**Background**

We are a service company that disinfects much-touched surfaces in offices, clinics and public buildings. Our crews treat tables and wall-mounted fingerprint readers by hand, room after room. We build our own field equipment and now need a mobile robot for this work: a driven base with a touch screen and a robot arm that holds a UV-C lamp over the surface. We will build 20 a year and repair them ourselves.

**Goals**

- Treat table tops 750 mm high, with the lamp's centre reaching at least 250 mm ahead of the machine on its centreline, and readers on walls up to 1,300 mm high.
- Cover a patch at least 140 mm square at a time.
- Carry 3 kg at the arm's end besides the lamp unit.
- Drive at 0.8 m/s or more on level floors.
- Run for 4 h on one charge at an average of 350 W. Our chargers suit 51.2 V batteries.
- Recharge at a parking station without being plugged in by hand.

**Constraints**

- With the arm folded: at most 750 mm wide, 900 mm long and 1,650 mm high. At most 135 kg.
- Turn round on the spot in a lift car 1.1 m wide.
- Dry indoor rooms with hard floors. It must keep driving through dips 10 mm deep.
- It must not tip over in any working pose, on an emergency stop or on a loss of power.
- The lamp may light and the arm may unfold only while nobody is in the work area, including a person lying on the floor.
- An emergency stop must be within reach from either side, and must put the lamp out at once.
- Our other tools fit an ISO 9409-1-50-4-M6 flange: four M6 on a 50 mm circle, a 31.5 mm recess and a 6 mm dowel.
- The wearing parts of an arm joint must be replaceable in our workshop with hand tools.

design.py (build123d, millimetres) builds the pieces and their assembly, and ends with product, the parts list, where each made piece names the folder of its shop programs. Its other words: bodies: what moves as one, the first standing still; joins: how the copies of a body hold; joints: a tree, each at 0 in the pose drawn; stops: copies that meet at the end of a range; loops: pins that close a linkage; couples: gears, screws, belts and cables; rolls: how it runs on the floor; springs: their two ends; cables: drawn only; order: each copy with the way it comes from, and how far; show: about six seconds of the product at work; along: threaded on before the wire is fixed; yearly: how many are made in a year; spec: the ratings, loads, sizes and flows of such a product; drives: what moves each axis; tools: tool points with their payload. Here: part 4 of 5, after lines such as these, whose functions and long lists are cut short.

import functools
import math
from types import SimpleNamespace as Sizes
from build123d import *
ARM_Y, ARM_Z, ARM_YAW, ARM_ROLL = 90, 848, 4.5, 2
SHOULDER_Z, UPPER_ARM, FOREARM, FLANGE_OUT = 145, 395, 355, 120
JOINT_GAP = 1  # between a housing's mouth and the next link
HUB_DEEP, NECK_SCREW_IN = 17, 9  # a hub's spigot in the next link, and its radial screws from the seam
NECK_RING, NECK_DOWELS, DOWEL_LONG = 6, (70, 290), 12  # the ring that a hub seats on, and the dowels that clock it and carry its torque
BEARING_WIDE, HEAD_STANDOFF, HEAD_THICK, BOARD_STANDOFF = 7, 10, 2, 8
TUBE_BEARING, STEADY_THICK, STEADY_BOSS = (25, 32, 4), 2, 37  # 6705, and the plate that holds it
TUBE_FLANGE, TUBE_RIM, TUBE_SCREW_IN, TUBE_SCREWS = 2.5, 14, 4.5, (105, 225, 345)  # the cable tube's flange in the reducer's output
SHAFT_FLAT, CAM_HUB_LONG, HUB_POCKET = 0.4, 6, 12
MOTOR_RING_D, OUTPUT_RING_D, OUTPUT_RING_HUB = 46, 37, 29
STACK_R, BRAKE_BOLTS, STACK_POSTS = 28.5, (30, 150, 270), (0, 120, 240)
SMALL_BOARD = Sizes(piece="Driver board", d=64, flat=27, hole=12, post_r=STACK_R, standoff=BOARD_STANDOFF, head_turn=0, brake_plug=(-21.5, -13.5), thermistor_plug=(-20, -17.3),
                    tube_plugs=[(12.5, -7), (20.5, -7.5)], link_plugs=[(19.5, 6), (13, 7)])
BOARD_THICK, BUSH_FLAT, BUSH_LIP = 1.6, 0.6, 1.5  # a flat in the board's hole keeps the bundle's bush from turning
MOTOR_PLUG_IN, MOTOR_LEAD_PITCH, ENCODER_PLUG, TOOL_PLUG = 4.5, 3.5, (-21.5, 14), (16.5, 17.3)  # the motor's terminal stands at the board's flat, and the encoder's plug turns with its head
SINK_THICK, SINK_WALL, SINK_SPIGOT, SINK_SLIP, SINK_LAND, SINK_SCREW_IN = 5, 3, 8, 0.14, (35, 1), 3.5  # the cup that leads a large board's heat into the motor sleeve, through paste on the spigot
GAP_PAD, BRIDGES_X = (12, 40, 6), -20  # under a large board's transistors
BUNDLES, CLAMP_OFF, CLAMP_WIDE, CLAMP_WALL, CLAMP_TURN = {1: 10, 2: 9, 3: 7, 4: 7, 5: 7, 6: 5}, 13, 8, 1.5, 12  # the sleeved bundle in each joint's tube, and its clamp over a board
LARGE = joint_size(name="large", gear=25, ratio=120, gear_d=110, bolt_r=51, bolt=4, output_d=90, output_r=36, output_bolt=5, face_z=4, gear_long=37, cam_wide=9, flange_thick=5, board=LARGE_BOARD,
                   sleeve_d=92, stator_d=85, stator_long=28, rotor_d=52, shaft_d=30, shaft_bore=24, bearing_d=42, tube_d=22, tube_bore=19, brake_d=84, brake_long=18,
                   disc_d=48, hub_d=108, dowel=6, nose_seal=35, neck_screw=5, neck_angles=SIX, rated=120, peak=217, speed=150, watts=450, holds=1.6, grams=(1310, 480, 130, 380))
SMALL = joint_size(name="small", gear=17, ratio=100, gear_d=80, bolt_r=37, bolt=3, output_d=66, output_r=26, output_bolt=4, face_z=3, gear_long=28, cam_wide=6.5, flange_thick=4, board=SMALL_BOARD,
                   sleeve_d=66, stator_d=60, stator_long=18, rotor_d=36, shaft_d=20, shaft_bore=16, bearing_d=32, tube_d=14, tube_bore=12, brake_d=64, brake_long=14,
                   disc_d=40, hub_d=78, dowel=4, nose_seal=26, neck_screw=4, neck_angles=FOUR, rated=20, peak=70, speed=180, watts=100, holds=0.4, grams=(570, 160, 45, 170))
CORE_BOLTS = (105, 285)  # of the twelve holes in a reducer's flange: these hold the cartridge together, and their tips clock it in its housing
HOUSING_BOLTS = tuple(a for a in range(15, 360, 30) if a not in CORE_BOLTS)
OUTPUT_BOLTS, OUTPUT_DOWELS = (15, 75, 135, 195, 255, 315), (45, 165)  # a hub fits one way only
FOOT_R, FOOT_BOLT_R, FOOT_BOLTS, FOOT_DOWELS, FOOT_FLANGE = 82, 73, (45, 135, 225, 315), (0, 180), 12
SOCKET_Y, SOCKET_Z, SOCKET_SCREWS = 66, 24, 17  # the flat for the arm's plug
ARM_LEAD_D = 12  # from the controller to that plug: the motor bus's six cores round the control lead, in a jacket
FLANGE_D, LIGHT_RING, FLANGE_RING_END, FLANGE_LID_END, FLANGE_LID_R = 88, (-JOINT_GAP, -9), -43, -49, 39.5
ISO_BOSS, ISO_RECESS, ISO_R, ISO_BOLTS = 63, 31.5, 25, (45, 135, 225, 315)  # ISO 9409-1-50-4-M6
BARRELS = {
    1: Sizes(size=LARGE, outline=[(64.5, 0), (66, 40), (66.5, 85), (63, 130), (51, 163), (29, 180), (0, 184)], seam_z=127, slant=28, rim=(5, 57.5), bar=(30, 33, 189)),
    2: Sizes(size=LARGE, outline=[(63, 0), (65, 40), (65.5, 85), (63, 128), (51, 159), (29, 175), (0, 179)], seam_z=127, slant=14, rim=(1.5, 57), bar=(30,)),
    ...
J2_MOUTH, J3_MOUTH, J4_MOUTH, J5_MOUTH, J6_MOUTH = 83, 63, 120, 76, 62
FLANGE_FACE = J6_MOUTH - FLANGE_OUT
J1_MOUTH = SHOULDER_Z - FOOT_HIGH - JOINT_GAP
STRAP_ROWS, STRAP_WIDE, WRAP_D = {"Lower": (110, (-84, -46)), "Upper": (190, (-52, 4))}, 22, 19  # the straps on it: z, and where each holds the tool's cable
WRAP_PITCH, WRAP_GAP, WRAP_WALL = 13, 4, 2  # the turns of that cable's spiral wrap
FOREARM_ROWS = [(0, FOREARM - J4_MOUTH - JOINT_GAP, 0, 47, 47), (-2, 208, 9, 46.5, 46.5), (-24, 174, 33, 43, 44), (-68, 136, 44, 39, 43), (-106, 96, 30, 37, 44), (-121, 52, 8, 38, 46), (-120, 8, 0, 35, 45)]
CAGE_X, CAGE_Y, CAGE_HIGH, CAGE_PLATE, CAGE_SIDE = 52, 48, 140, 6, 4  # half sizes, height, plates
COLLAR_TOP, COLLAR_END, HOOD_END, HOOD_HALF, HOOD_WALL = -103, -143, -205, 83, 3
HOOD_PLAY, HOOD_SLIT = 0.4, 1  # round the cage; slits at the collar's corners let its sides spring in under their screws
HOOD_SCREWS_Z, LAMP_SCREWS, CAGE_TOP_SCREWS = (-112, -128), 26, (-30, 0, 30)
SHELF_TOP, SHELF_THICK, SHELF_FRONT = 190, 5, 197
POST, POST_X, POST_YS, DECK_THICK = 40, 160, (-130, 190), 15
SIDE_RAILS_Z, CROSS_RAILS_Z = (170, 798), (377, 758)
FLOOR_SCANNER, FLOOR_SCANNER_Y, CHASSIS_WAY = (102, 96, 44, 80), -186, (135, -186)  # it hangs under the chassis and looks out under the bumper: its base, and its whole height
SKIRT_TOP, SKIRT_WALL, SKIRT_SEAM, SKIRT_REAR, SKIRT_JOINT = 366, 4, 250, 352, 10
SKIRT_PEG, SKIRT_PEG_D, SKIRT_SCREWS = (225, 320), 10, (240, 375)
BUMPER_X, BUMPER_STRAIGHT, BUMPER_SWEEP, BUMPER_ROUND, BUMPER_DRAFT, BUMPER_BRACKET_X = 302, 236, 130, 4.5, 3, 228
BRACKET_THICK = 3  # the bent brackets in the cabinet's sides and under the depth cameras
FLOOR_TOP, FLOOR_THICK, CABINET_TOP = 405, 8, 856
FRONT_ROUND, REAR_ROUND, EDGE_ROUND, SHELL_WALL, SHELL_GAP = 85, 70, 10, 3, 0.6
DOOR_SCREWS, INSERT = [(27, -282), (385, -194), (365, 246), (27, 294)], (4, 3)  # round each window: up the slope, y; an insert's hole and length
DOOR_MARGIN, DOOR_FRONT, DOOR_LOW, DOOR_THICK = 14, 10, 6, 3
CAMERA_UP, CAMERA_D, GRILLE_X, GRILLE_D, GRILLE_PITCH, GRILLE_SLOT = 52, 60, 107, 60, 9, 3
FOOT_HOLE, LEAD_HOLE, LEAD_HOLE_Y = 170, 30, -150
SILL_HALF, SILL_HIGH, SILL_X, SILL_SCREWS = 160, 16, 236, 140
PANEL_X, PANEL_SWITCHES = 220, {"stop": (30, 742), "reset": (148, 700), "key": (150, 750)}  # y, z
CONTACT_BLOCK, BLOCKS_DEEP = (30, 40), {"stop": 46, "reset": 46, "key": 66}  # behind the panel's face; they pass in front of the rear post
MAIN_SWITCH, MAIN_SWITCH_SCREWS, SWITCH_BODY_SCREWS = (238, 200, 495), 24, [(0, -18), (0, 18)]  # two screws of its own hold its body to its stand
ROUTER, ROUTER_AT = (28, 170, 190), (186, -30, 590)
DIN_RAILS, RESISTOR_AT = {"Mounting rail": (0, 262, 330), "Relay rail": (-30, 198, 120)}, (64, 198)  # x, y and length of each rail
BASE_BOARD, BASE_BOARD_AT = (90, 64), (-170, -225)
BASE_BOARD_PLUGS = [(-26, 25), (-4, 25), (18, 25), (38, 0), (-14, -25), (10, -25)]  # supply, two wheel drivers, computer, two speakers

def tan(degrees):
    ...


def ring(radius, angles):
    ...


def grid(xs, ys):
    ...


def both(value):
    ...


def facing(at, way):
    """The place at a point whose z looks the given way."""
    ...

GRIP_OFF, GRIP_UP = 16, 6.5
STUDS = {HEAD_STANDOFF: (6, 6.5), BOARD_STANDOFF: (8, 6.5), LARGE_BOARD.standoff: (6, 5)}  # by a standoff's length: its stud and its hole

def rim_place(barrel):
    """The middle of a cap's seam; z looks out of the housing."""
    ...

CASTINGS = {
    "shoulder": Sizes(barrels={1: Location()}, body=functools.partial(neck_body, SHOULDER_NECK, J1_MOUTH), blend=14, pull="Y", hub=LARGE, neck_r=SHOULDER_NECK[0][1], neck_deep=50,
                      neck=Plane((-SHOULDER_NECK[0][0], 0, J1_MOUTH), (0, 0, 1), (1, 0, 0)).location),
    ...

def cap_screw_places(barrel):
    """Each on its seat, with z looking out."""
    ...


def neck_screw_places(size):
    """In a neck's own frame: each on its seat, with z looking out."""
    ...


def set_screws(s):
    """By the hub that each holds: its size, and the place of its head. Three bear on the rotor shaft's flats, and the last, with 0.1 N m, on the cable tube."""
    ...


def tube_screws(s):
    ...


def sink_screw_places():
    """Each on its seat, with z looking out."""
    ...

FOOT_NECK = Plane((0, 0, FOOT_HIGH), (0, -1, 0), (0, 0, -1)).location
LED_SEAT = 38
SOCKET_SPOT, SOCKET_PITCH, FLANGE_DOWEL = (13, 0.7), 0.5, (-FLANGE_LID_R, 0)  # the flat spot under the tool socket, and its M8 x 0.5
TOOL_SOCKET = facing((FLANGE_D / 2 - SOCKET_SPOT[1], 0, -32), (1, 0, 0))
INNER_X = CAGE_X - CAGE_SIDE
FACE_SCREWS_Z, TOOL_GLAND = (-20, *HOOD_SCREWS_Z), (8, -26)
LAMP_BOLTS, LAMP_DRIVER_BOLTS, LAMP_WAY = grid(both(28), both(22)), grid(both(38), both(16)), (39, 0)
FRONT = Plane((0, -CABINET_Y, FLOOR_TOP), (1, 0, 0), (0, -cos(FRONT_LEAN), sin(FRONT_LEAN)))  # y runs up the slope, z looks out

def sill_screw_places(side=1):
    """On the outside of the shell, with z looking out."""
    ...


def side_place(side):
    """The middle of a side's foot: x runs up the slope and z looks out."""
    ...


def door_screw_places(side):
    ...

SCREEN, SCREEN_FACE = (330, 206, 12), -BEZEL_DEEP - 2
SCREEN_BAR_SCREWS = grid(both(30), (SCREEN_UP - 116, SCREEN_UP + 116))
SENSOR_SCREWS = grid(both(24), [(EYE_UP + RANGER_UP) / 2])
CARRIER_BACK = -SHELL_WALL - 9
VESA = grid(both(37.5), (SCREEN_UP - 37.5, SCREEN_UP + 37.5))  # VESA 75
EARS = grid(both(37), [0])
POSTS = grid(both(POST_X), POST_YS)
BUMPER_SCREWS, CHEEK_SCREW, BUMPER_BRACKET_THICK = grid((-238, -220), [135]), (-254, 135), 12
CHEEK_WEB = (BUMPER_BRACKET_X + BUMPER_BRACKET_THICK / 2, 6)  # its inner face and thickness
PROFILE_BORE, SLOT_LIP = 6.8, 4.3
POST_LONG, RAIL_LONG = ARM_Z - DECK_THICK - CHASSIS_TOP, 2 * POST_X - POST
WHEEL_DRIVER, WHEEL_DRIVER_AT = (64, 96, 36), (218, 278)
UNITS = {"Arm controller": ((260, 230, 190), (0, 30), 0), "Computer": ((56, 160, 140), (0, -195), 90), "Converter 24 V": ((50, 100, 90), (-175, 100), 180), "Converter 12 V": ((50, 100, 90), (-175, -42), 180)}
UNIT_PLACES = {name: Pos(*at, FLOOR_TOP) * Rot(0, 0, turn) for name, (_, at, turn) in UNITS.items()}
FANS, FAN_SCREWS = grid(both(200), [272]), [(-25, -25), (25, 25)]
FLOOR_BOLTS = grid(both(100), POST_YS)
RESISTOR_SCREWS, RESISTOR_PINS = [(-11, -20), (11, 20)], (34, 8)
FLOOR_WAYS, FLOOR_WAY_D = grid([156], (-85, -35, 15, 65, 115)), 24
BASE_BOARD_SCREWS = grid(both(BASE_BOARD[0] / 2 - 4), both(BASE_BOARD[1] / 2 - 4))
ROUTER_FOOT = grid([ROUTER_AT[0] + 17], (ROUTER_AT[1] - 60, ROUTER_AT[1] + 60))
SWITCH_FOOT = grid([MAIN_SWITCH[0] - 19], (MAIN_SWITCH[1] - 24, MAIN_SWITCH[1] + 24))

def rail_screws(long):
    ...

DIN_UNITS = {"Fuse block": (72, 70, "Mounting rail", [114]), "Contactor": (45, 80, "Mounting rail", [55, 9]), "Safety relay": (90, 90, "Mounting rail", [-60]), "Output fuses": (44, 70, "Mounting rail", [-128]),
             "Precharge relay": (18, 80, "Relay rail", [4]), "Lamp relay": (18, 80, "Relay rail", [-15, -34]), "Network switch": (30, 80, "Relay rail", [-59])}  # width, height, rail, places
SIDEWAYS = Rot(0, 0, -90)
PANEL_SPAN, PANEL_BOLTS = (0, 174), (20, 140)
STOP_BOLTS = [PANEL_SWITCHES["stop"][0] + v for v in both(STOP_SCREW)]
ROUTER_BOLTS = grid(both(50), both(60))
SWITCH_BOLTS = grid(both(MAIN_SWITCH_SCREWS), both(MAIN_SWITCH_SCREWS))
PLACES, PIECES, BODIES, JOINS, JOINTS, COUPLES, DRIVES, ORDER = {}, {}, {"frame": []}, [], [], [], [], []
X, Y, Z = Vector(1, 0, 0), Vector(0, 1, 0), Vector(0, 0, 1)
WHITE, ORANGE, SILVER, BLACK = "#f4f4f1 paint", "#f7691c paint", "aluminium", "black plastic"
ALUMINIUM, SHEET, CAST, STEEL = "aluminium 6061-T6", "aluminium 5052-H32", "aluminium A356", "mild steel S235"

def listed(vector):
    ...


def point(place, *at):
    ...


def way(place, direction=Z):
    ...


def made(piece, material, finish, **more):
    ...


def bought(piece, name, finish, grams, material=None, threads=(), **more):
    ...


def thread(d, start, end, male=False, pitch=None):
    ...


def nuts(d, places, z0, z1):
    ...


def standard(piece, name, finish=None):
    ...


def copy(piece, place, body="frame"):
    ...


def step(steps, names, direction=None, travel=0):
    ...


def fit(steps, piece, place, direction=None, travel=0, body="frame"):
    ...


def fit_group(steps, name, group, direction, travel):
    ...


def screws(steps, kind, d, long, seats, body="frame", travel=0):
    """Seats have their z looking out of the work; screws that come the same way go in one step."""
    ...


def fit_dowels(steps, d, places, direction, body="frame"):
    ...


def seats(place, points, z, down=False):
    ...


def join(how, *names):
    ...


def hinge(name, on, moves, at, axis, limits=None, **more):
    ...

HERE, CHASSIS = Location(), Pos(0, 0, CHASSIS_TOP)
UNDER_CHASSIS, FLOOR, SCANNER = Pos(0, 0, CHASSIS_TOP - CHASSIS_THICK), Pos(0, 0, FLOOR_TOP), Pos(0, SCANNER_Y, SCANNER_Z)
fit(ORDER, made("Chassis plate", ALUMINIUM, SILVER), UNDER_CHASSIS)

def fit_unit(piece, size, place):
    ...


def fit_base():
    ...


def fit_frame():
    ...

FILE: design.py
def fit_skirts():
    """Two bonded halves, which slide off to the rear and to the front; the battery comes out to the front."""
    for end, out in (("rear", Y), ("front", -Y)):
        group = []
        wall = fit(group, made(f"{end.capitalize()} skirt", "ABS", ORANGE), HERE)
        join("glue", wall, *[fit(group, made(f"{label} {end} skirt", "PETG", ORANGE), HERE, X * side, 120) for side, label in ((1, "Right"), (-1, "Left"))])
        fit_group(ORDER, f"{end} skirts", group, out, 400)
    screws(ORDER, "Button screw", 5, 10, seats(HERE, grid(both(SKIRT_SCREWS[0]), SKIRT_SCREWS[1:]), SHELF_TOP + SKIRT_WALL))


def fit_bumper():
    group, places = [], [Plane((x - BUMPER_BRACKET_THICK / 2, 0, 0), Y, X).location for x in both(BUMPER_BRACKET_X)]
    bumper = fit(group, made("Bumper", "ABS", ORANGE), HERE)
    join("glue", bumper, *[fit(group, made("Bumper bracket", ALUMINIUM, SILVER), place, Y, 100) for place in places])
    join("glue", bumper, fit(group, made("Bumper rib", ALUMINIUM, SILVER), outward(-BUMPER_BRACKET_THICK / 2, 0, 0), Y, 100))
    fit_group(ORDER, "bumper", group, -Y, 120)
    screws(ORDER, "Cap screw", 6, 20, [facing((side * CHEEK_WEB[0], *at), X * side) for side in both(1) for at in BUMPER_SCREWS])
    screws(ORDER, "Button screw", 5, 16, [facing((side * sum(CHEEK_WEB), *CHEEK_SCREW), X * side) for side in both(1)])

def rail_group(name, place, nut_places):
    """A rail with the nuts that are slid into its slot."""
    group = []
    fit(group, made("Rail", "aluminium 6063-T6", SILVER), place)
    for nut in nut_places:
        fit(group, bought("Slot nut", "slot nut 8, M6", "zinc steel", 10, "mild steel S235", nuts(6, [(0, 0)], 2, -4.5)), nut, way(place), RAIL_LONG)
    fit_group(ORDER, name, group, Z, ARM_Z + 30 - place.position.Z)


def bolt_rail(places):
    """Wide washers carry the screws' pull past the thin lips of the posts' slots."""
    for place in places:
        fit(ORDER, bought("Post washer", "washer DIN 440 R 9 x 28 x 3", "zinc steel", 13, STEEL), place, way(place), 20)
    screws(ORDER, "Cap screw", 8, 60, [place * Pos(0, 0, 3) for place in places])


CORD_GRIPS = {"Cord grip": (ARM_LEAD_D, 0), "Tool cord grip": (6, -60), "Camera cord grip": (3.5, -100)}  # on the upper front rail: each cable's diameter and x


def cord_grip_place(x):
    return Plane((x + GRIP_OFF, POST_YS[0] - POST / 2, CROSS_RAILS_Z[1]), X, -Y).location


def fit_rails(level):
    side_z, cross_z, lip = SIDE_RAILS_Z[level], CROSS_RAILS_Z[level], POST / 2 - SLOT_LIP
    grips = [cord_grip_place(x) * Pos(0, 0, -SLOT_LIP) for _, x in reversed(CORD_GRIPS.values())]
    for z in sorted((side_z, cross_z)):
        for k in (0, 1):
            if z == side_z:
                x, out = both(POST_X)[k], both(1)[k]
                rail_group(f"side rail {level}{k}", Plane((x, POST_YS[0] + POST / 2, z), X, Y).location, [Plane((x + out * lip, y, z), Y, X * out).location for y in (PANEL_BOLTS if k else STOP_BOLTS) if level])
                bolt_rail([facing((x, y + end * POST / 2, z), Y * end) for y, end in zip(POST_YS, both(1))])
            else:
                y = POST_YS[k]
                rail_group(f"cross rail {level}{k}", Plane((-RAIL_LONG / 2, y, z), Y, X).location, grips * (not k) if level else [Pos(x, y, z + lip) for x, v in FLOOR_BOLTS if v == y])
                bolt_rail([facing((end * (POST_X + POST / 2), y, z), X * end) for end in both(1)])


def outward(x, y, z):
    return Plane((x, y, z), Y, X).location


def fit_electrics():
    fit(ORDER, made("Cabinet floor", ALUMINIUM, ORANGE), FLOOR * Pos(0, 0, -FLOOR_THICK), Z, 460)
    screws(ORDER, "Button screw", 6, 16, seats(FLOOR, FLOOR_BOLTS, 0))
    grommet = bought("Floor grommet", "rubber grommet for a hole of 24 in 8 mm", "black rubber", 3, "rubber EPDM")
    step(ORDER, [copy(grommet, seat) for seat in seats(FLOOR, FLOOR_WAYS, -FLOOR_THICK) + seats(UNDER_CHASSIS, [CHASSIS_WAY], 0)], Z, 20)
    for x, y in FANS:
        fit(ORDER, bought("Fan", "fan 60 x 15, 12 V 2 W", BLACK, 45), FLOOR * Pos(x, y), Z, 40)
        fit(ORDER, bought("Fan guard", "finger guard 60 x 60", BLACK, 4, "PA6"), FLOOR * Pos(x, y, 15), Z, 40)
        screws(ORDER, "Cap screw", 4, 25, seats(FLOOR * Pos(x, y), FAN_SCREWS, 17))
    rails = {}
    for name, (x, y, long) in DIN_RAILS.items():
        rails[name] = fit(ORDER, bought(name, f"top hat rail EN 60715 35 x 7.5 x {long}", "zinc steel", long // 3, "galvanised steel DX51D"), FLOOR * Pos(x, y), Z, 460)
        screws(ORDER, "Cap screw", 4, 8, seats(FLOOR * Pos(x, y), rail_screws(long), 1))
    fit(ORDER, bought("Precharge resistor", "wirewound resistor 10 ohm in an aluminium case, size 50, for pulses of 100 J", "#c9a24a paint", 30), FLOOR * Pos(RESISTOR_AT), Z, 460)
    screws(ORDER, "Cap screw", 3, 8, seats(FLOOR * Pos(RESISTOR_AT), RESISTOR_SCREWS, 2.5))
    ratings = {"Fuse block": ("fuse block 80 V with two feeds and a minus bar: 40 A, 15 A, 15 A and 2 A; 5 A, 5 A and 2 A", "grey plastic", 260),
               "Contactor": ("DC contactor 60 V 80 A with a mirror contact, coil 24 V with suppressor", "grey plastic", 380),
               "Safety relay": ("modular programmable safety relay 24 V, 24 inputs, 16 outputs with delays, monitored reset, Ethernet", "yellow plastic", 560),
               "Precharge relay": ("relay with force-guided contacts, 60 V DC 6 A, coil 24 V with suppressor", "grey plastic", 70),
               "Lamp relay": ("relay with force-guided contacts, 24 V 6 A, coil with suppressor", "grey plastic", 70), "Output fuses": ("fuse block 32 V with two feeds and a minus bar, ten blade fuses", "grey plastic", 120),
               "Network switch": ("Ethernet switch 24 V 4 W, 8 ports", "#2d4a6e paint", 260)}
    for name, (_, _, rail, xs) in DIN_UNITS.items():
        step(ORDER, units := [copy(bought(name, *ratings[name]), FLOOR * Pos(x, DIN_RAILS[rail][1])) for x in xs], Z, 30)
        join("snap", rails[rail], *units)
    ratings = {"Arm controller": ("arm controller 48 V DC 1.5 kW, 3.2 kW peak, logic 24 V, with three outputs on slow 15 A fuses, a separate control supply, brake chopper, safe stop and safe position outputs", "#3a3d42 paint", 9000),
               "Computer": ("fanless computer 24 V 60 W", "#202226 paint", 1900),
               "Converter 24 V": ("DC converter 48 V to 24 V 200 W", SILVER, 650), "Converter 12 V": ("DC converter 48 V to 12 V 150 W", SILVER, 600)}
    for name, (size, *_) in UNITS.items():
        fit_unit(bought(name, *ratings[name]), size, UNIT_PLACES[name])
    place = FLOOR * Pos(BASE_BOARD_AT)
    step(ORDER, [copy(standoff(BOARD_STANDOFF), seat) for seat in seats(place, BASE_BOARD_SCREWS, 0)], Z, 20)
    fit(ORDER, made("Base board", "FR4", "green"), place * Pos(0, 0, BOARD_STANDOFF), Z, 30)
    screws(ORDER, "Cap screw", 3, 6, seats(place, BASE_BOARD_SCREWS, BOARD_STANDOFF + BOARD_THICK))
    group, place = [], outward(*ROUTER_AT)
    fit(group, made("Router stand", SHEET, SILVER), SIDEWAYS)
    fit(group, bought("Router", "wireless router 12 V 12 W with four aerials", "#eceae4 plastic", 420, threads=nuts(4, ROUTER_BOLTS, 0, 8)), place, X, 40)
    screws(group, "Cap screw", 4, 8, seats(place, ROUTER_BOLTS, -BRACKET_THICK, True))
    fit_group(ORDER, "router", group, X, 110)
    screws(ORDER, "Cap screw", 4, 8, seats(FLOOR, ROUTER_FOOT, BRACKET_THICK))
    fit(ORDER, made("Switch stand", STEEL, "zinc steel"), SIDEWAYS, X, 70)
    screws(ORDER, "Cap screw", 4, 8, seats(FLOOR, SWITCH_FOOT, BRACKET_THICK))
    fit(ORDER, bought("Main switch", MAIN_SWITCH_NAME, "#25324f plastic", 330, threads=nuts(4, SWITCH_BOLTS + SWITCH_BODY_SCREWS, -BRACKET_THICK, -12)), outward(*MAIN_SWITCH), Z, 380)
    screws(ORDER, "Button screw", 4, 8, seats(outward(*MAIN_SWITCH), SWITCH_BODY_SCREWS, 0))
    for turn in (0, 180):
        fit(ORDER, made("Sill", "PETG", WHITE), Rot(0, 0, turn), way(Rot(0, 0, turn), X), 60)
        screws(ORDER, "Button screw", 4, 12, seats(Rot(0, 0, turn) * FLOOR, grid([SILL_X - 8], both(SILL_SCREWS - 20)), 6))


MAIN_SWITCH_NAME = "rotary main switch 60 V DC 63 A, lockable"


def standoff(long):
    return bought(f"Standoff {long}", f"hexagon standoff M3 x {long}, male and female", "brass", round(0.22 * long, 1), "brass C360", [thread(3, (0, 0, 0), (0, 0, -STUDS[long][0]), True), thread(3, (0, 0, long), (0, 0, long - STUDS[long][1]))])


def fit_cabinet():
    for piece, (d, x) in CORD_GRIPS.items():
        fit(ORDER, bought(piece, f"loop clamp for a cable of {d} mm", BLACK, 3, "PA6"), cord_grip_place(x), -Y, 30)
        screws(ORDER, "Button screw", 6, 12, [cord_grip_place(x) * Pos(0, 0, 2)])
    fit(ORDER, made("Arm deck", ALUMINIUM, SILVER), Pos(0, 0, ARM_Z - DECK_THICK), Z, 40)
    screws(ORDER, "Sunk screw", 8, 30, seats(HERE, POSTS, ARM_Z))
    group, front, inward = [], FRONT.location, -FRONT.z_dir
    shell = fit(group, made("Cabinet shell", "ABS", WHITE), HERE)
    insert = bought("Door insert", "press-in insert for plastics M3 x 3, for a hole of 4", "brass", 0.2, "brass C360", nuts(3, [(0, 0)], 0, -INSERT[1]))
    join("press", shell, *[fit(group, insert, seat, way(seat), 15) for side in both(1) for seat in door_screw_places(side)])
    fit(group, bought("Lead grommet", f"rubber grommet for a hole of {LEAD_HOLE} in {SHELL_WALL} mm", "#f0f0ec plastic", 1.5, "rubber EPDM"), Pos(0, LEAD_HOLE_Y, CABINET_TOP - SHELL_WALL), Z, 15)
    panel = []
    bezel = fit(panel, made("Bezel", "PETG", WHITE), front)
    back = SCREEN_FACE - SCREEN[2]
    fit(panel, bought("Screen", "touch screen 13.3 inch, 12 V 10 W, VESA 75", "#2b2a2c plastic", 780, "glass", nuts(4, VESA, back, SCREEN_FACE - 4)), front, inward, 30)
    fit(panel, made("Screen bar", SHEET, SILVER), front * Pos(0, 0, back - 2), inward, 20)
    screws(panel, "Button screw", 4, 8, seats(front, VESA, back - 2, True))
    screws(panel, "Pan plastic screw", 3, 10, seats(front, SCREEN_BAR_SCREWS, back - 2, True))
    fit(panel, bought("Front sensor", "camera and time-of-flight ranger, USB 5 V 1 W", "#101012 plastic", 18), front, inward, 30)
    screws(panel, "Pan plastic screw", 3, 10, seats(front, SENSOR_SCREWS, CARRIER_BACK - 2, True))
    group.append({"group": "screen", "steps": panel})
    group.append({"put": ["@screen"], "path": [listed(inward * 110), [0, 0, -480]]})
    panel = []
    carrier = fit(panel, made("Speaker carrier", "PETG", BLACK), front)
    for x in (-GRILLE_X, 0, GRILLE_X):
        place = front * Pos(x, CAMERA_UP, CARRIER_BACK)
        fit(panel, bought("Speaker", "loudspeaker 66 mm, 8 ohm 3 W", BLACK, 85) if x else bought("Front camera", "wide angle camera 60 mm, USB 5 V 2 W", "#0c0d0c plastic", 90), place, inward, 30)
        screws(panel, "Pan plastic screw", 3, 10, seats(place, EARS, -2, True))
    group.append({"group": "speakers", "steps": panel})
    group.append({"put": ["@speakers"], "path": [listed(inward * 40), [0, 0, -140]]})
    join("glue", shell, bezel, carrier)
    fit_group(ORDER, "cabinet", group, Z, 480)
    screws(ORDER, "Sunk plastic screw", 3, 12, sill_screw_places(1) + sill_screw_places(-1))
    place = outward(*MAIN_SWITCH)
    plate, knob = copy(bought("Switch plate", MAIN_SWITCH_NAME, "#e8a61c plastic", 45), place), copy(bought("Switch knob", MAIN_SWITCH_NAME, "#7c1a14 plastic", 25), place)
    step(ORDER, [plate, knob], X, 50)
    screws(ORDER, "Button screw", 4, 16, seats(place, SWITCH_BOLTS, 8))
    barrel = [thread(22, (0, 0, -2), (0, 0, -14), True, 1)]
    switches = {"stop": bought("Stop button", "emergency stop button 22 mm, head 40, two NC contacts 24 V 2 A", "#c0231e plastic", 45, threads=barrel),
                "reset": bought("Reset button", "mushroom push button 22 mm, NO contact 24 V 2 A", "#a8201c plastic", 30, threads=barrel),
                "key": bought("Key switch", "key switch 22 mm, three positions, springs back from the right, two NO and three NC contacts 60 V 2 A", "chrome", 80, threads=barrel)}
    left_stop = Pos(0, PANEL_SWITCHES["stop"][0], 0) * Rot(0, 0, 90)
    for side, label, bracket, at, names, bolts in ((1, "switches", "Switch panel", SIDEWAYS, list(switches), PANEL_BOLTS), (-1, "left stop", "Stop bracket", left_stop, ["stop"], STOP_BOLTS)):
        panel, out = [], X * side
        fit(panel, made(bracket, SHEET, "black paint"), at)
        for name in names:
            piece, place = switches[name], Plane((side * PANEL_X, *PANEL_SWITCHES[name]), Y * side, out).location
            if name == "stop":
                fit(panel, bought("Stop guard", "guard for a 22 mm stop button", "#f2c20f plastic", 40, "PC"), place, out, 70)
            fit(panel, piece, place, out, 110)
            fit(panel, bought("Switch nut", "ring nut M22 x 1", BLACK, 4, threads=[thread(22, (0, 0, 0), (0, 0, -6), pitch=1)]), place * Pos(0, 0, -BRACKET_THICK), -out, 50)
            fit(panel, bought(f"{name.capitalize()} contacts", PIECES[piece]["bought"], BLACK, BLOCKS_DEEP[name] - 20), place, -out, 30)
        fit_group(ORDER, label, panel, out, 110)
        screws(ORDER, "Button screw", 6, 12, [facing((side * (POST_X + POST / 2 + BRACKET_THICK), y, SIDE_RAILS_Z[1]), out) for y in bolts], travel=90)
    for side, door in ((-1, "Cabinet door"), (1, "Right cover")):  # straight in, over the switches
        fit(ORDER, made(door, "ABS", WHITE), side_place(side), X * side, 60)
        screws(ORDER, "Button screw", 3, 6, [seat * Pos(0, 0, DOOR_THICK) for seat in door_screw_places(side)])
    join("glue", shell, fit(ORDER, bought("Adapter", "USB and video adapter 5 V 2 W, on adhesive tape", "#f0f0f0 plastic", 60), ADAPTER, Z, 40))


ADAPTER = Pos(190, 150, CABINET_TOP) * Rot(0, 0, -8)
FOOT = Pos(0, ARM_Y, ARM_Z)
ARM = FOOT * Rot(0, 0, ARM_YAW)
ELBOW_AT = (0, 0, SHOULDER_Z + UPPER_ARM)
WRIST = ARM * Pos(ELBOW_AT) * Pos(0, -FOREARM, 0) * Rot(0, -ARM_ROLL, 0)
TOOL_WAY = way(WRIST, -Z)
LINKS = {"shoulder": ARM * Pos(0, 0, SHOULDER_Z - J1_MOUTH), "upper arm": ARM * Pos(0, 0, SHOULDER_Z), "elbow": ARM * Pos(ELBOW_AT) * Rot(-90, 0, 0) * Pos(0, 0, -J4_MOUTH),
         "forearm": WRIST, "wrist": WRIST * Pos(0, 0, -J6_MOUTH)}
MOUTHS = {number: LINKS[name] * place for name, link in CASTINGS.items() for number, place in link.barrels.items()}
NECKS = {1: FOOT * FOOT_NECK, **{number: LINKS[name] * CASTINGS[name].neck for number, name in ((2, "shoulder"), (3, "elbow"), (4, "forearm"), (5, "wrist"))}}
OUTPUTS = {**{number: neck * Pos(0, 0, -JOINT_GAP) * Rot(180, 0, 0) for number, neck in NECKS.items()}, 6: MOUTHS[6]}
# Each joint: the body that houses its cartridge, and the body on its output
SIDES = {1: ("shoulder", "frame"), 2: ("upper arm", "shoulder"), 3: ("upper arm", "elbow"), 4: ("elbow", "forearm"), 5: ("forearm", "wrist"), 6: ("wrist", "flange")}
TOOL = MOUTHS[6] * Pos(0, 0, FLANGE_FACE)


def board_top(number):
    return BARRELS[number].size.board_z + BOARD_THICK


def link_bundle(number):
    """The diameter of the bundle that leaves a board into its link: at J1 it goes on to J2."""
    return BUNDLES[2 if number == 1 else 3]


def clamp_place(number):
    return Pos(*ring(BARRELS[number].size.board.post_r, STACK_POSTS)[1], board_top(number) + HEAD_STANDOFF) * Rot(0, 0, CLAMP_TURN)


def build_cartridge(number):
    """Only screws hold reducer, brake, encoders and cable tube, so each of them can be changed."""
    s, place, turned_by, (case, output), rotor_body = BARRELS[number].size, MOUTHS[number], OUTPUTS[number], SIDES[number], f"J{number} rotor"
    steps, size, rear, front = [], s.name.capitalize(), way(MOUTHS[number]), -way(MOUTHS[number])
    gear_grams, stator_grams, rotor_grams, brake_grams = s.grams
    motor, series = f"frameless brushless motor {s.stator_d} mm, 48 V {s.watts} W, with a thermistor in its winding", "6804" if s is SMALL else "6806"

    def bearing(name, sizes, grams, z, shaft_body):
        unit = "ball bearing {}-2Z, {} x {} x {}".format(name, *sizes)
        return [copy(bought(f"Bearing {name} {part} ring", unit, "steel", mass, "bearing steel 100Cr6"), place * Pos(0, 0, z), body) for part, mass, body in zip(("inner", "outer"), grams, (shaft_body, case))]

    def hub_thread(hub):
        screw = set_screws(s)[hub]
        return [thread(screw.d, screw.place.position, point(screw.place, 0, 0, -screw.long))]

    def lock(hub, frame=place, body=rotor_body):
        screw = set_screws(s)[hub]
        screws(steps, "Set screw", screw.d, screw.long, [frame * screw.place], body, 40)

    sleeve = fit(steps, made(f"{size} motor sleeve", ALUMINIUM, SILVER), place, body=case)
    stator = fit(steps, bought(f"{size} stator", motor, "copper", stator_grams), place, front, 60, case)
    fit(steps, bought(f"Wave spring {series}", f"wave spring for bearing {series}", "steel", round(s.bearing_d / 40, 1), "spring steel", flexible=True), place * Pos(0, 0, s.wall_z + BEARING_WIDE), front, 60, case)
    spindle = []
    shaft = fit(spindle, made(f"{size} rotor shaft", "alloy steel 42CrMo4", "steel"), place, body=rotor_body)
    rotor = fit(spindle, bought(f"{size} rotor", motor, "blackened steel", rotor_grams), place, rear, 80, rotor_body)
    front_rings, rear_rings = [bearing(series, s.bearing, (s.shaft_d // 4, s.shaft_d // 2 + 2), z, rotor_body) for z in (s.sleeve_z, s.wall_z)]
    step(spindle, front_rings, front, 50)
    step(spindle, rear_rings, rear, 50)
    fit_group(steps, f"J{number} rotor", spindle, front, 100)
    cover = []
    plate = fit(cover, made(f"{size} motor plate", ALUMINIUM, SILVER), place, body=case)
    seal = fit(cover, bought(f"Shaft seal {s.shaft_d}", f"radial shaft seal {s.shaft_d} x {s.shaft_d + 8} x 4", "black rubber", 2, "rubber NBR"), place * Pos(0, 0, s.plate_z + 1), rear, 20, case)
    fit_group(steps, f"J{number} motor plate", cover, front, 50)
    unit = f"strain wave reducer size {s.gear}, {s.ratio}:1, hollow and sealed, with crossed roller bearing"
    cam = fit(steps, bought(f"{size} wave generator", unit, "steel", round(gear_grams * 0.1), "bearing steel 100Cr6", hub_thread("wave generator")), place, front, 50, rotor_body)
    lock("wave generator")
    threads = nuts(s.output_bolt, ring(s.output_r, OUTPUT_BOLTS), s.face_z, s.face_z + 10) + nuts(3, tube_screws(s), s.tube_z + TUBE_FLANGE, s.tube_z + TUBE_FLANGE + 5)
    gear = [copy(bought(f"{size} reducer ring", unit, "steel", round(gear_grams * 0.45), "alloy steel 42CrMo4"), place, case),
            copy(bought(f"{size} reducer output", unit, "steel", round(gear_grams * 0.45), "alloy steel 42CrMo4", threads), turned_by, output),
            copy(bought(f"{size} reducer seal", unit, "black rubber", 2, "rubber NBR"), turned_by * Pos(0, 0, s.flange_z + 1) * Rot(180, 0, 0), output)]
    step(steps, gear, front, 50)
    screws(steps, "Cap screw", s.bolt, CORE_SCREW[s.name], seats(place, ring(s.bolt_r, CORE_BOLTS), s.flange_z, True), case)
    unit = f"power-off disc brake {s.holds} N m, 48 V 6 W"
    brake = [copy(bought(f"{size} brake", unit, "blackened steel", round(brake_grams * 0.85), threads=nuts(3, ring(STACK_R, STACK_POSTS), s.rear_z, s.rear_z - 7.5)), place, case),
             copy(bought(f"{size} brake disc", unit, "steel", round(brake_grams * 0.15), threads=hub_thread("brake disc")), place, rotor_body)]
    step(steps, brake, rear, 40)
    screws(steps, "Cap screw", 3, 12, seats(place, ring(STACK_R, BRAKE_BOLTS), s.brake_z + 7), case, 30)
    lock("brake disc")
    fit(steps, bought(f"{size} motor encoder ring", f"magnetic encoder ring {MOTOR_RING_D} x {s.end_d} on a steel hub", BLACK, 18, threads=hub_thread("motor ring")), place, rear, 20, rotor_body)
    lock("motor ring")
    fit(steps, made(f"{size} cable tube", ALUMINIUM, SILVER), turned_by, front, 150, output)
    screws(steps, "Sunk screw", 3, 6, seats(turned_by, tube_screws(s), s.tube_z, True), output)
    unit = f"absolute encoder ring {OUTPUT_RING_D} x {s.tube_d} on a steel hub of {TUBE_BEARING[0]}, 19 bit"
    fit(steps, bought(f"{size} output encoder ring", unit, BLACK, 10, threads=hub_thread("output ring")), turned_by, rear, 20, output)
    lock("output ring", turned_by, output)
    unit = "read head for two magnetic encoder rings, two opposed sensors each, and a Wiegand wire that counts turns while it is off, 3.3 V 0.3 W"
    head, head_place, stack = bought("Encoder head", unit, "#1d5a3a plastic", 14), place * Pos(0, 0, s.head_z) * Rot(0, 0, s.board.head_turn), ring(STACK_R, STACK_POSTS)
    group, posts = [], ring(s.board.post_r, STACK_POSTS)
    if s is LARGE:
        steady = fit(group, made("Driver sink", ALUMINIUM, SILVER), place, body=case)
        fit(group, head, head_place, front, 50, case)
        screws(group, "Cap screw", 3, 6, seats(place, stack, s.head_z, True), case, 50)
    else:
        step(steps, [copy(standoff(HEAD_STANDOFF), seat, case) for seat in seats(place, stack, s.rear_z)], rear, 25)
        fit(steps, head, head_place, rear, 20, case)
        steady = fit(group, made("Tube bearing plate", ALUMINIUM, SILVER), place * Pos(0, 0, s.steady_z), body=case)
    tube_rings = bearing("6705", TUBE_BEARING, (2, 4), s.steady_z + 1, output)  # its inner ring slides on the encoder's hub, so that it lifts off with its plate
    step(group, tube_rings, rear, 20)
    fit_group(steps, f"J{number} tube bearing", group, rear, 50)
    if s is LARGE:
        screws(steps, "Sunk screw", 3, 8, [place * seat for seat in sink_screw_places()], case)
        pad = bought("Gap pad", "self-adhesive thermal pad {} x {} x {}, 6 W/mK".format(*GAP_PAD), "#8fa3b8 plastic", 9, "silicone")
        join("glue", steady, fit(steps, pad, place * Pos(BRIDGES_X, 0, s.posts_z + SINK_LAND[1]), rear, 20, case))
    step(steps, [copy(standoff(s.board.standoff), seat, case) for seat in seats(place, posts, s.posts_z)], rear, 25)
    fit(steps, made(s.board.piece, "FR4", "green"), place * Pos(0, 0, s.board_z), rear, 20, case)
    screws(steps, "Cap screw", 3, 6, seats(place, posts[::2], board_top(number)), case)
    fit(steps, standoff(HEAD_STANDOFF), place * Pos(*posts[1], board_top(number)), rear, 25, case)
    join("glue", sleeve, stator)
    join("glue", shaft, rotor)
    join("press", shaft, front_rings[0], rear_rings[0])
    join("press", plate, seal)
    join("glue", plate, front_rings[1])
    join("press", gear[1], gear[2])
    join("glue", steady, tube_rings[1])
    join("press", gear[1], *fit_dowels(steps, s.dowel, seats(turned_by, ring(s.output_r, OUTPUT_DOWELS), s.face_z - DOWEL_LONG / 2), front, output))
    hinge(f"J{number} rotor", case, rotor_body, place.position, JOINT_AXES[number])
    # The flexspline stands and the ring turns, which adds one to the catalogue's ratio
    COUPLES.append({"follows": f"J{number} rotor", "drive": f"J{number}", "ratio": (s.ratio + 1) * (-1 if number <= 2 else 1), "between": [cam, gear[1]], "unit": True})
    DRIVES.append({"joint": f"J{number}", "by": [stator, rotor], "rated": s.rated, "peak": s.peak, "speed": s.speed, "brake": True})
    return steps


CORE_SCREW, HOUSING_SCREW = {"large": 40, "medium": 35, "small": 30}, {"large": 45, "medium": 40, "small": 35}
JOINT_AXES = {1: Z, 2: way(ARM, X), 3: way(ARM, X), 4: way(ARM, -Y), 5: way(WRIST, X), 6: TOOL_WAY}


def build_link(name):
    steps = []
    housing = fit(steps, made(f"{name.capitalize()} housing", CAST, WHITE), LINKS[name], body=name)
    for number in CASTINGS[name].barrels:
        s, place, turned_by, output = BARRELS[number].size, MOUTHS[number], OUTPUTS[number], SIDES[number][1]
        front = -way(place)
        fit_group(steps, f"J{number} cartridge", build_cartridge(number), front, s.board_z + 20)
        screws(steps, "Cap screw", s.bolt, HOUSING_SCREW[s.name], seats(place, ring(s.bolt_r, HOUSING_BOLTS), s.flange_z, True), name, 70)
        join("glue", housing, fit(steps, bought(f"{s.name.capitalize()} joint seal", f"axial lip seal {s.gear_d + 2} mm", "#77797c plastic", 3, "rubber NBR"), place, front, 20, name))
        if number < 6:
            group = []
            hub = fit(group, made(f"{s.name.capitalize()} hub", ALUMINIUM, SILVER), turned_by, body=output)
            join("press", hub, *fit_dowels(group, s.dowel, seats(turned_by, ring(s.neck_dowel_r, NECK_DOWELS), -JOINT_GAP - HUB_DEEP - DOWEL_LONG / 2), front, output))
            fit_group(steps, f"J{number} hub", group, front, 30)
        else:
            group = []
            cup = fit(group, made("Flange ring", ALUMINIUM, SILVER), place, body=output)
            strip = fit(group, bought("Light strip", "ring of blue LEDs 12 V 1 W", "#5aa8ff plastic", 5), place, -front, 25, output)
            join("glue", cup, strip, fit(group, made("Light ring", "acrylic", "#6fb4ff plastic"), place, -front, 25, output))
            fit(group, bought("Tool socket", "panel socket M8, 4 pins, rear thread M8 x 0.5", "blackened steel", 6, threads=[thread(8, (0, 0, 0), (0, 0, -9), True, SOCKET_PITCH)]), place * TOOL_SOCKET, way(place * TOOL_SOCKET), 25, output)
            join("press", cup, *fit_dowels(group, s.dowel, seats(place, [FLANGE_DOWEL], FLANGE_RING_END - 3.5), front, output))
            fit_group(steps, "flange ring", group, front, 30)
        screws(steps, "Cap screw", s.output_bolt, 16, seats(turned_by, ring(s.output_r, OUTPUT_BOLTS), HUB_POCKET - JOINT_GAP - HUB_DEEP, True), output, 60)
    return steps


def fit_arm():
    join("press", "Arm deck-1", *fit_dowels(ORDER, 6, seats(FOOT, ring(FOOT_BOLT_R, FOOT_DOWELS), -DOWEL_LONG / 2), Z))
    fit(ORDER, made("Foot", ALUMINIUM, "#9a9c9c paint"), FOOT, Z, 30)
    screws(ORDER, "Cap screw", 8, 25, seats(FOOT, ring(FOOT_BOLT_R, FOOT_BOLTS), FOOT_FLANGE - 2), travel=75)
    unit = "hybrid plug and socket, six contacts of 60 V 25 A and four of 2 A, keyed and latched, with a cable grip on each side"
    step(ORDER, [copy(bought("Arm plug", unit, "#6d706e paint", 140), PLUG), copy(bought("Arm plug gland", unit, "nickel", 20), PLUG)], -Y, 30)
    screws(ORDER, "Cap screw", 3, 10, seats(PLUG, grid(both(SOCKET_SCREWS), [0]), 4))
    for number, name in enumerate(CASTINGS, 1):
        s = BARRELS[number].size
        fit_group(ORDER, name, build_link(name), way(NECKS[number]) * (-1 if number <= 2 else 1), 60)
        screws(ORDER, "Sunk screw", s.neck_screw, 16 if s is LARGE else 12, [NECKS[number] * seat for seat in neck_screw_places(s)], SIDES[number][1], 30)
    for number, barrel in BARRELS.items():
        d, rear, body = BUNDLES[number], way(MOUTHS[number]), SIDES[number][0]
        bush = bought(f"Bundle bush {d}", f"slit strain relief grommet for a cable of {d} mm, for a flatted hole of {barrel.size.board.hole}", "black rubber", 1, "rubber EPDM")
        fit(ORDER, bush, MOUTHS[number] * Pos(0, 0, barrel.size.board_z), rear, 20, body)
        d, seat = link_bundle(number), MOUTHS[number] * clamp_place(number)
        fit(ORDER, bought(f"Bundle clamp {d}", f"loop clamp for a cable of {d} mm, M3", BLACK, 1, "PA6"), seat, rear, 20, body)
        screws(ORDER, "Cap screw", 3, 6, [seat * Pos(0, 0, CLAMP_WALL)], body)
        fit(ORDER, made(f"J{number} cap", "PA12", WHITE), MOUTHS[number], way(MOUTHS[number] * rim_place(barrel)), 90, SIDES[number][0])
        screws(ORDER, "Sunk plastic screw", 3, 10, [MOUTHS[number] * seat for seat in cap_screw_places(barrel)], SIDES[number][0])
    fit(ORDER, made("Tool flange", ALUMINIUM, SILVER), MOUTHS[6], TOOL_WAY, 20, "flange")
    screws(ORDER, "Sunk screw", 3, 12, seats(MOUTHS[6], ring(FLANGE_LID_R, range(30, 360, 60)), FLANGE_LID_END, True), "flange")
    for label in STRAP_ROWS:
        strap = copy(bought(f"{label} cable strap", f"hook-and-loop strap {STRAP_WIDE} mm", "black fabric", 9, "fabric"), LINKS["upper arm"], "upper arm")
        ORDER.append({"put": [strap], "in_place": "tied"})
        join("tie", strap, "Upper arm housing-1")
    # 175 each way from the upright arm, and 215 at J6; the controller keeps the links off each other and off the cabinet
    limits = {1: (-175 - ARM_YAW, 175 - ARM_YAW), 2: both(175), 3: (-265, 85), 4: (-175 - ARM_ROLL, 175 - ARM_ROLL), 5: (-265, 85), 6: both(215)}
    chain = ["frame", *CASTINGS, "flange"]
    for number in BARRELS:
        hinge(f"J{number}", chain[number - 1], chain[number], MOUTHS[number].position, JOINT_AXES[number], limits[number])


PLUG = FOOT * Plane((0, -SOCKET_Y, SOCKET_Z), X, -Y).location


def fit_tool():
    body, black = "flange", "black paint"
    top = TOOL * Pos(0, 0, -CAGE_PLATE)
    join("press", "Tool flange-1", *fit_dowels(ORDER, 6, seats(TOOL, [(0, ISO_R)], -DOWEL_LONG / 2), TOOL_WAY, body))
    fit(ORDER, made("Tool pilot", ALUMINIUM, SILVER), TOOL, TOOL_WAY, 20, body)
    fit(ORDER, made("Tool top plate", ALUMINIUM, black), top * Rot(0, 0, 180), TOOL_WAY, 20, body)
    screws(ORDER, "Cap screw", 6, 16, seats(top, ring(ISO_R, ISO_BOLTS), 0, True), body)
    cage, lamp_place = [], TOOL * Pos(0, 0, -CAGE_HIGH)
    fit(cage, made("Lamp plate", ALUMINIUM, black), lamp_place, body=body)
    fit(cage, bought("Lamp grommet", "rubber grommet for a hole of 8 in 6 mm", "black rubber", 0.4, "rubber EPDM"), lamp_place * Pos(LAMP_WAY), TOOL_WAY, 15, body)
    fit(cage, bought("Lead bush", "nylon spacer 8 x 4.2 x 6", "#eeeae0 plastic", 0.3, "PA6"), lamp_place, TOOL_WAY, 15, body)
    fit(cage, bought("Lamp driver", "LED driver 24 V 30 W with soft start and a thermistor input, on a finned heat sink", "#18181a paint", 420), lamp_place * Pos(0, 0, CAGE_PLATE), -TOOL_WAY, 20, body)
    screws(cage, "Cap screw", 3, 8, seats(lamp_place, LAMP_DRIVER_BOLTS, CAGE_PLATE + 3), body)
    fit(cage, bought("Lamp", "UV-C LED array 275 nm, 24 W, with thermal cut-out", SILVER, 50), lamp_place, TOOL_WAY, 20, body)
    screws(cage, "Cap screw", 3, 8, seats(lamp_place, LAMP_BOLTS, -4, True), body)
    fit(cage, bought("Tool camera", "camera and ranging module, USB 5 V 1 W", "#0c0c0c plastic", 15), lamp_place, TOOL_WAY, 20, body)
    screws(cage, "Cap screw", 3, 8, seats(lamp_place, grid(both(19), [-36]), -3, True), body)
    sides = [TOOL * Plane((side * INNER_X, 0, 0), Y * side, X * side).location for side in both(1)]
    for place in sides:
        fit(cage, made("Tool side plate", ALUMINIUM, black), place, way(place), 20, body)
        screws(cage, "Sunk screw", 3, 10, seats(place, grid(both(LAMP_SCREWS), [CAGE_PLATE / 2 - CAGE_HIGH]), CAGE_SIDE), body)
    for side in both(1):
        place = TOOL * Plane((0, side * (CAGE_Y - CAGE_PLATE), 0), X * -side, Y * side).location
        fit(cage, made("Tool face plate", ALUMINIUM, black), place, way(place), 30, body)
        if side < 0:
            fit(cage, standard("Cable gland", "GLAND M12", BLACK), place * Pos(*TOOL_GLAND, CAGE_PLATE), way(place), 30, body)
    screws(cage, "Button screw", 3, 10, [seat for place in sides for seat in seats(place, grid(both(CAGE_Y - CAGE_PLATE / 2), FACE_SCREWS_Z[:1]), CAGE_SIDE)], body)
    fit(cage, made("Tool hood", "PETG", "#d3d6d2 plastic", inside="#c9cbcd paint"), TOOL, TOOL_WAY, 70, body)  # aluminium paint inside its flare keeps the UV-C off the plastic
    screws(cage, "Button screw", 3, 12, [seat for place in sides for seat in seats(place, grid(both(CAGE_Y - CAGE_PLATE / 2), HOOD_SCREWS_Z), CAGE_SIDE + HOOD_PLAY + HOOD_WALL)], body)
    fit_group(ORDER, "tool", cage, TOOL_WAY, 30)
    screws(ORDER, "Button screw", 3, 10, [seat for place in sides for seat in seats(place, grid(CAGE_TOP_SCREWS, [-CAGE_PLATE / 2]), CAGE_SIDE)], body)


fit_base()
fit_frame()
fit_rails(0)
fit_electrics()
fit_rails(1)
fit_cabinet()
fit_skirts()
fit_bumper()
fit_arm()
fit_tool()


# ================================================================ cables
CABLES = []


def on(place, body, *points):
    return [(body, Vector(point(place, *p))) for p in points]


def fixed(*points):
    return [("frame", Vector(p)) for p in points]


def add_cable(d, finish, through):
    CABLES.append({"d": d, "finish": finish, "through": [[body, listed(at), listed(along.normalized())] for body, at, along in through]})


def laid(d, finish, corners):
    """Straight runs, with bends of a little over three diameters' radius."""
    through = [(*corners[0], corners[1][1] - corners[0][1])]
    for (_, a), (body, b), (_, c) in zip(corners, corners[1:], corners[2:]):
        before, after = (b - a).normalized(), (c - b).normalized()
        lead = 3.05 * d * tan(before.get_angle(after) / 2)
        if (b - before * lead - through[-1][1]).dot(before) > 0.5:
            through.append((body, b - before * lead, before))
        if lead > 0.3:
            through.append((body, b + after * lead, after))
    if (corners[-1][1] - through[-1][1]).length < 0.5:
        through.pop()
    add_cable(d, finish, [*through, (*corners[-1], corners[-1][1] - corners[-2][1])])


def in_two():
    """Parts the last cable into a lead and its return, side by side."""
    cable = CABLES.pop()
    for finish, shift in ((LEAD_RED, 0.55), (POWER, -0.55)):
        CABLES.append({"d": 1.4, "finish": finish, "through": [[body, listed(v + shift for v in at), along] for body, at, along in cable["through"]]})


def thicken(at, d):
    """Gives one span of the last cable another diameter."""
    cable = CABLES.pop()
    points = cable["through"]
    CABLES.extend([{**cable, "through": points[:at + 1]}, {**cable, "d": d, "through": points[at:at + 2]}, {**cable, "through": points[at + 1:]}])

def hung(d, finish, points):
    """A cable that hangs in curves."""
    ways = [(b - a).normalized() for (_, a), (_, b) in zip(points, points[1:])]
    add_cable(d, finish, [(*p, before + after) for p, before, after in zip(points, ways[:1] + ways, ways + ways[-1:])])


def wrapped(d, finish, points):
    """Cables in a spiral wrap. Its turns are drawn as rings, and only where it lies along one link"""
    hung(d - 2 * WRAP_WALL, finish, points)
    through = CABLES[-1]["through"]
    for (body, start, leaving), (other, end, arriving) in zip(through, through[1:]):
        if body == other:
            line = Edge.make_spline([start, end], [leaving, arriving])
            turns = round(line.length / WRAP_PITCH)
            for k in range(turns):
                laid(d, finish, [(body, line @ (at / turns)) for at in (k, k + 1 - WRAP_GAP / WRAP_PITCH)])


POWER, SIGNAL, LEAD_RED, LEAD_WHITE = "black rubber", "#55585c plastic", "#b5231c plastic", "#eeeae0 plastic"
# The arm's harness goes from board to board in lengths with keyed plugs at both ends, which pass the cable tubes one after the other. Its leads lie loose in a
# braided sleeve. A bush in the board's hole and a clamp over the board hold the sleeve, so that neither twist nor weight reaches a plug
SLEEVE, CORE_D, CONTROL_D = "black fabric", 3, 3.2
BRANCHES = {BUNDLES[1]: 3, BUNDLES[2]: 2, BUNDLES[3]: 1, BUNDLES[6]: 0}  # pairs of the motor bus in a bundle, beside the control lead
XT30_PITCH, XT30_HIGH, PLUG_HIGH = 5, 18.5, 8  # an XT30 plug is drawn as its two barrels, which the cores leave sideways
# How far a bundle runs on from its clamp, and where it turns into its link from beside the cartridge
DESCENTS = {1: (24.5, (-52, 0, J1_MOUTH)), 2: (24.5, (-56, 4, 92)), 3: (22, (-50, 4, 80)), 4: (14, (-52, 0, J4_MOUTH)), 5: (20, (-38, 10, 62)), 6: (19, (-37.5, 11, J6_MOUTH))}


def through_joint(number):
    """From the bush in the driver board, down the cable tube, to the near side of the hub."""
    s, (case, output) = BARRELS[number].size, SIDES[number]
    return on(MOUTHS[number], case, (0, 0, board_top(number) + 5), (0, 0, s.head_z)) + on(MOUTHS[number], output, (0, 0, s.face_z))


def in_clamp(number, along, lane=(0, 0)):
    return tuple(point(clamp_place(number), along, lane[1] - CLAMP_OFF, link_bundle(number) / 2 + CLAMP_WALL - lane[0]))


def past_joint(number):
    """From the clamp on the driver board, past the cartridge and on into its link."""
    out, corner = DESCENTS[number]
    return on(MOUTHS[number], SIDES[number][0], in_clamp(number, CLAMP_WIDE / 2 + 1), in_clamp(number, -out), corner)


def fan_out(number, d, plugs):
    """Each lead of a bundle: its diameter and finish, its place in the sleeve, and its last points on the board."""
    top, count = board_top(number), 2 * BRANCHES[d] + 1
    ends = [(CORE_D, finish, [(x, y + v, top + XT30_HIGH)]) for x, y in plugs[:BRANCHES[d]] for finish, v in zip((POWER, LEAD_RED), both(XT30_PITCH / 2))]
    ends.append((CONTROL_D, SIGNAL, [(*plugs[-1], top + XT30_HIGH + CORE_D), (*plugs[-1], top + PLUG_HIGH)]))
    return [(lead, finish, lane, last) for (lead, finish, last), lane in zip(ends, ring((d - CONTROL_D) / 2, [180 + 360 * (k + 1) / count for k in range(count)]))]


def wire_joint(number):
    s, at = BARRELS[number].size, functools.partial(on, MOUTHS[number], SIDES[number][0])
    board, top, beside = s.board, board_top(number), -s.board.flat - 1.3
    for d, finish, lane, last in fan_out(number, link_bundle(number), board.link_plugs):
        laid(d, finish, at(in_clamp(number, CLAMP_WIDE / 2, lane), in_clamp(number, CLAMP_WIDE + (1 if s is LARGE else -1), lane), *last))
    for d, finish, lane, last in fan_out(number, BUNDLES[number], board.tube_plugs) if number < 6 else ():
        laid(d, finish, at((*lane, top + 4), (*lane, last[0][2]), *last))
    for x, y in board.link_plugs[:BRANCHES[link_bundle(number)]] + board.tube_plugs[:BRANCHES[BUNDLES[number]]]:
        for v in both(XT30_PITCH / 2):
            laid(XT30_PITCH, "yellow plastic", at((x, y + v, top + XT30_HIGH), (x, y + v, top + PLUG_HIGH / 2)))
    for k in (-1, 0, 1):
        way_out, y = (-s.lead_r + (0.6 if k else -1.2), k), k * MOTOR_LEAD_PITCH
        laid(2, LEAD_RED, at((*way_out, s.wall_z - 1), (*way_out, s.brake_z + 2), (beside - 5, y, s.rear_z - 2), (beside - 5, y, top + 2.5), (MOTOR_PLUG_IN - 4 - board.flat, y, top + 2.5)))
    (x, y), way_out = board.thermistor_plug, (-s.lead_r - 1, -1.8)
    laid(1, LEAD_WHITE, at((*way_out, s.wall_z - 1), (*way_out, s.brake_z + 2), (beside - 3, -6, s.rear_z - 3), (beside - 3, -6, s.rear_z + 3), (beside, y, top + 9), (x, y, top + 9), (x, y, top + 4)))
    x, y = board.brake_plug
    laid(1, SIGNAL, at((beside, SMALL_BOARD.brake_plug[1] + 1, s.rear_z), (beside, y, s.board_z - 1.7), (x - 3, y, s.board_z - 1.7)))
    x, y = ENCODER_PLUG
    laid(1, LEAD_WHITE, on(MOUTHS[number] * Rot(0, 0, board.head_turn), SIDES[number][0], (x - 3, y, s.steady_z + 1.5), (x - 7, y, s.steady_z + 1.5), (x - 7, y, s.board_z - 1.5), (x - 3, y, s.board_z - 1.5)))


def wire_arm():
    upper = on(LINKS["upper arm"], "upper arm", (-150, 0, 110), (-124, 0, 250))
    forearm = on(LINKS["forearm"], "forearm", *[(u, v, 0) for u, v, *_ in FOREARM_ROWS[1:5]])
    laid(BUNDLES[1], SLEEVE, on(FOOT, "frame", (0, 10 - SOCKET_Y, SOCKET_Z), (0, 0, SOCKET_Z)) + through_joint(1)[::-1])
    laid(BUNDLES[2], SLEEVE, past_joint(1) + through_joint(2)[::-1])
    laid(BUNDLES[3], SLEEVE, past_joint(2) + upper + past_joint(3)[::-1])
    for number, between in ((3, []), (4, forearm), (5, on(MOUTHS[6], "wrist", (-66, 0, J6_MOUTH)))):
        laid(BUNDLES[number], SLEEVE, through_joint(number) + between + past_joint(number + 1)[::-1])
    laid(BUNDLES[6], SLEEVE, through_joint(6) + on(MOUTHS[6], "flange", (0, 0, -12)))
    top = board_top(6)
    for d, side, lane, *ends in ((3, 1, 0.8, (0.8, 0, -32), (FLANGE_D / 2 - 9.7, 0, -32)), (1.5, -1, -1.5, (-1.5, 0, -30), (-14.5, 0, -30), (-LED_SEAT, 0, -6.5))):
        x, y, level = TOOL_PLUG[0] - 1.5 * side, TOOL_PLUG[1], top + XT30_HIGH + 2 * CORE_D
        laid(d, SIGNAL, on(MOUTHS[6], "wrist", (x, y, top + PLUG_HIGH - 1), (x, y, level), (lane, 0, level), (lane, 0, SMALL.head_z)) + on(MOUTHS[6], "flange", (lane, 0, SMALL.face_z), *ends))
    for number in BARRELS:
        wire_joint(number)


def port(name, across):
    """On the strip of sockets on top of a boxed unit."""
    _, long, high = UNITS[name][0]
    return tuple(point(UNIT_PLACES[name], across, 10 - long / 2, high + 8))


def terminal(name, side, row=-1, number=0):
    wide, high, rail, xs = DIN_UNITS[name]
    return (xs[number] + side * wide / 4, DIN_RAILS[rail][1] + 21 * row, FLOOR_TOP + high - 22)


def on_top(name, across, row=0, number=0):
    """On the ways and the minus bar of a fuse block, or on another unit's small terminals and sockets."""
    _, high, rail, xs = DIN_UNITS[name]
    return (xs[number] + across, DIN_RAILS[rail][1] + 11 * row, FLOOR_TOP + high)


def minus_bar(across):
    return on_top("Fuse block", across)


def fuse(number):
    """Behind the contactors: arm, both wheels, the arm's control supply. Ahead of them: both converters, brake release."""
    return on_top("Fuse block", 10 * number - 30, -1)


def output(number):
    """24 V: safety relay and scanners, lamp, network switch and base board, computer, arm controller; 12 V: screen, router, both fans."""
    return on_top("Output fuses", 16 - 8 * (number % 5), -1 if number < 5 else 1)


SAFETY_PLUGS = (["stop", "reset", "key", "arm", "left wheel", "right wheel", "front scanner", "front fields", "rear scanner", "rear fields", "floor scanner", "floor fields"],
                ["supply", "lamp check out", "lamp check in", "lamp 1", "lamp 2", "precharge", "contactor check out", "contactor check in", "contactor 1", "contactor 2"])


def safety(name):
    """One of the plugs in the safety relay's two rows."""
    rear = name in SAFETY_PLUGS[1]
    return on_top("Safety relay", 7 * SAFETY_PLUGS[rear].index(name) - 39, both(1)[rear])


def network(number):
    """Computer, arm controller, safety relay, router, three scanners."""
    return on_top("Network switch", both(7)[number % 2], number // 2 * 2 / 3 - 1)


def contacts(name, across=0, side=1):
    """Where a lead turns toward a switch's contact block, and on the back of that block."""
    (y, z), x = PANEL_SWITCHES[name], PANEL_X - BLOCKS_DEEP[name]
    return [(side * (POST_X - POST), y + across, z), (side * x, y + across, z)]


def wheel_port(side, outward):
    return (side * (WHEEL_DRIVER_AT[0] + outward), WHEEL_DRIVER_AT[1] + 10 - WHEEL_DRIVER[1] / 2, SHELF_TOP + WHEEL_DRIVER[2] + 8)


def board_plug(number):
    x, y = BASE_BOARD_PLUGS[number]
    return (BASE_BOARD_AT[0] + x, BASE_BOARD_AT[1] + y, FLOOR_TOP + BOARD_STANDOFF + BOARD_THICK)


def over(start, level, *by):
    """Up from a terminal to a level, and along that level."""
    return [start, *[(x, y, level) for x, y, *_ in (start, *by)]]


def across(d, finish, start, end, level, *by):
    laid(d, finish, fixed(*over(start, level, *by, end), end))


def below(d, finish, start, level, by, floor_way, shift, corners):
    """Along a level, and down through the floor."""
    x, y = FLOOR_WAYS[floor_way][0] + shift[0], FLOOR_WAYS[floor_way][1] + shift[1]
    laid(d, finish, fixed(*over(start, level, *by, (x, y)), (x, y, corners[0][2]), *corners))


def to_front(d, start, level, at, *by):
    """To the back of something behind the front."""
    laid(d, POWER, fixed(*over(start, level, *by)) + on(FRONT.location, "frame", (*at[:2], at[2] - 7 * d), at))
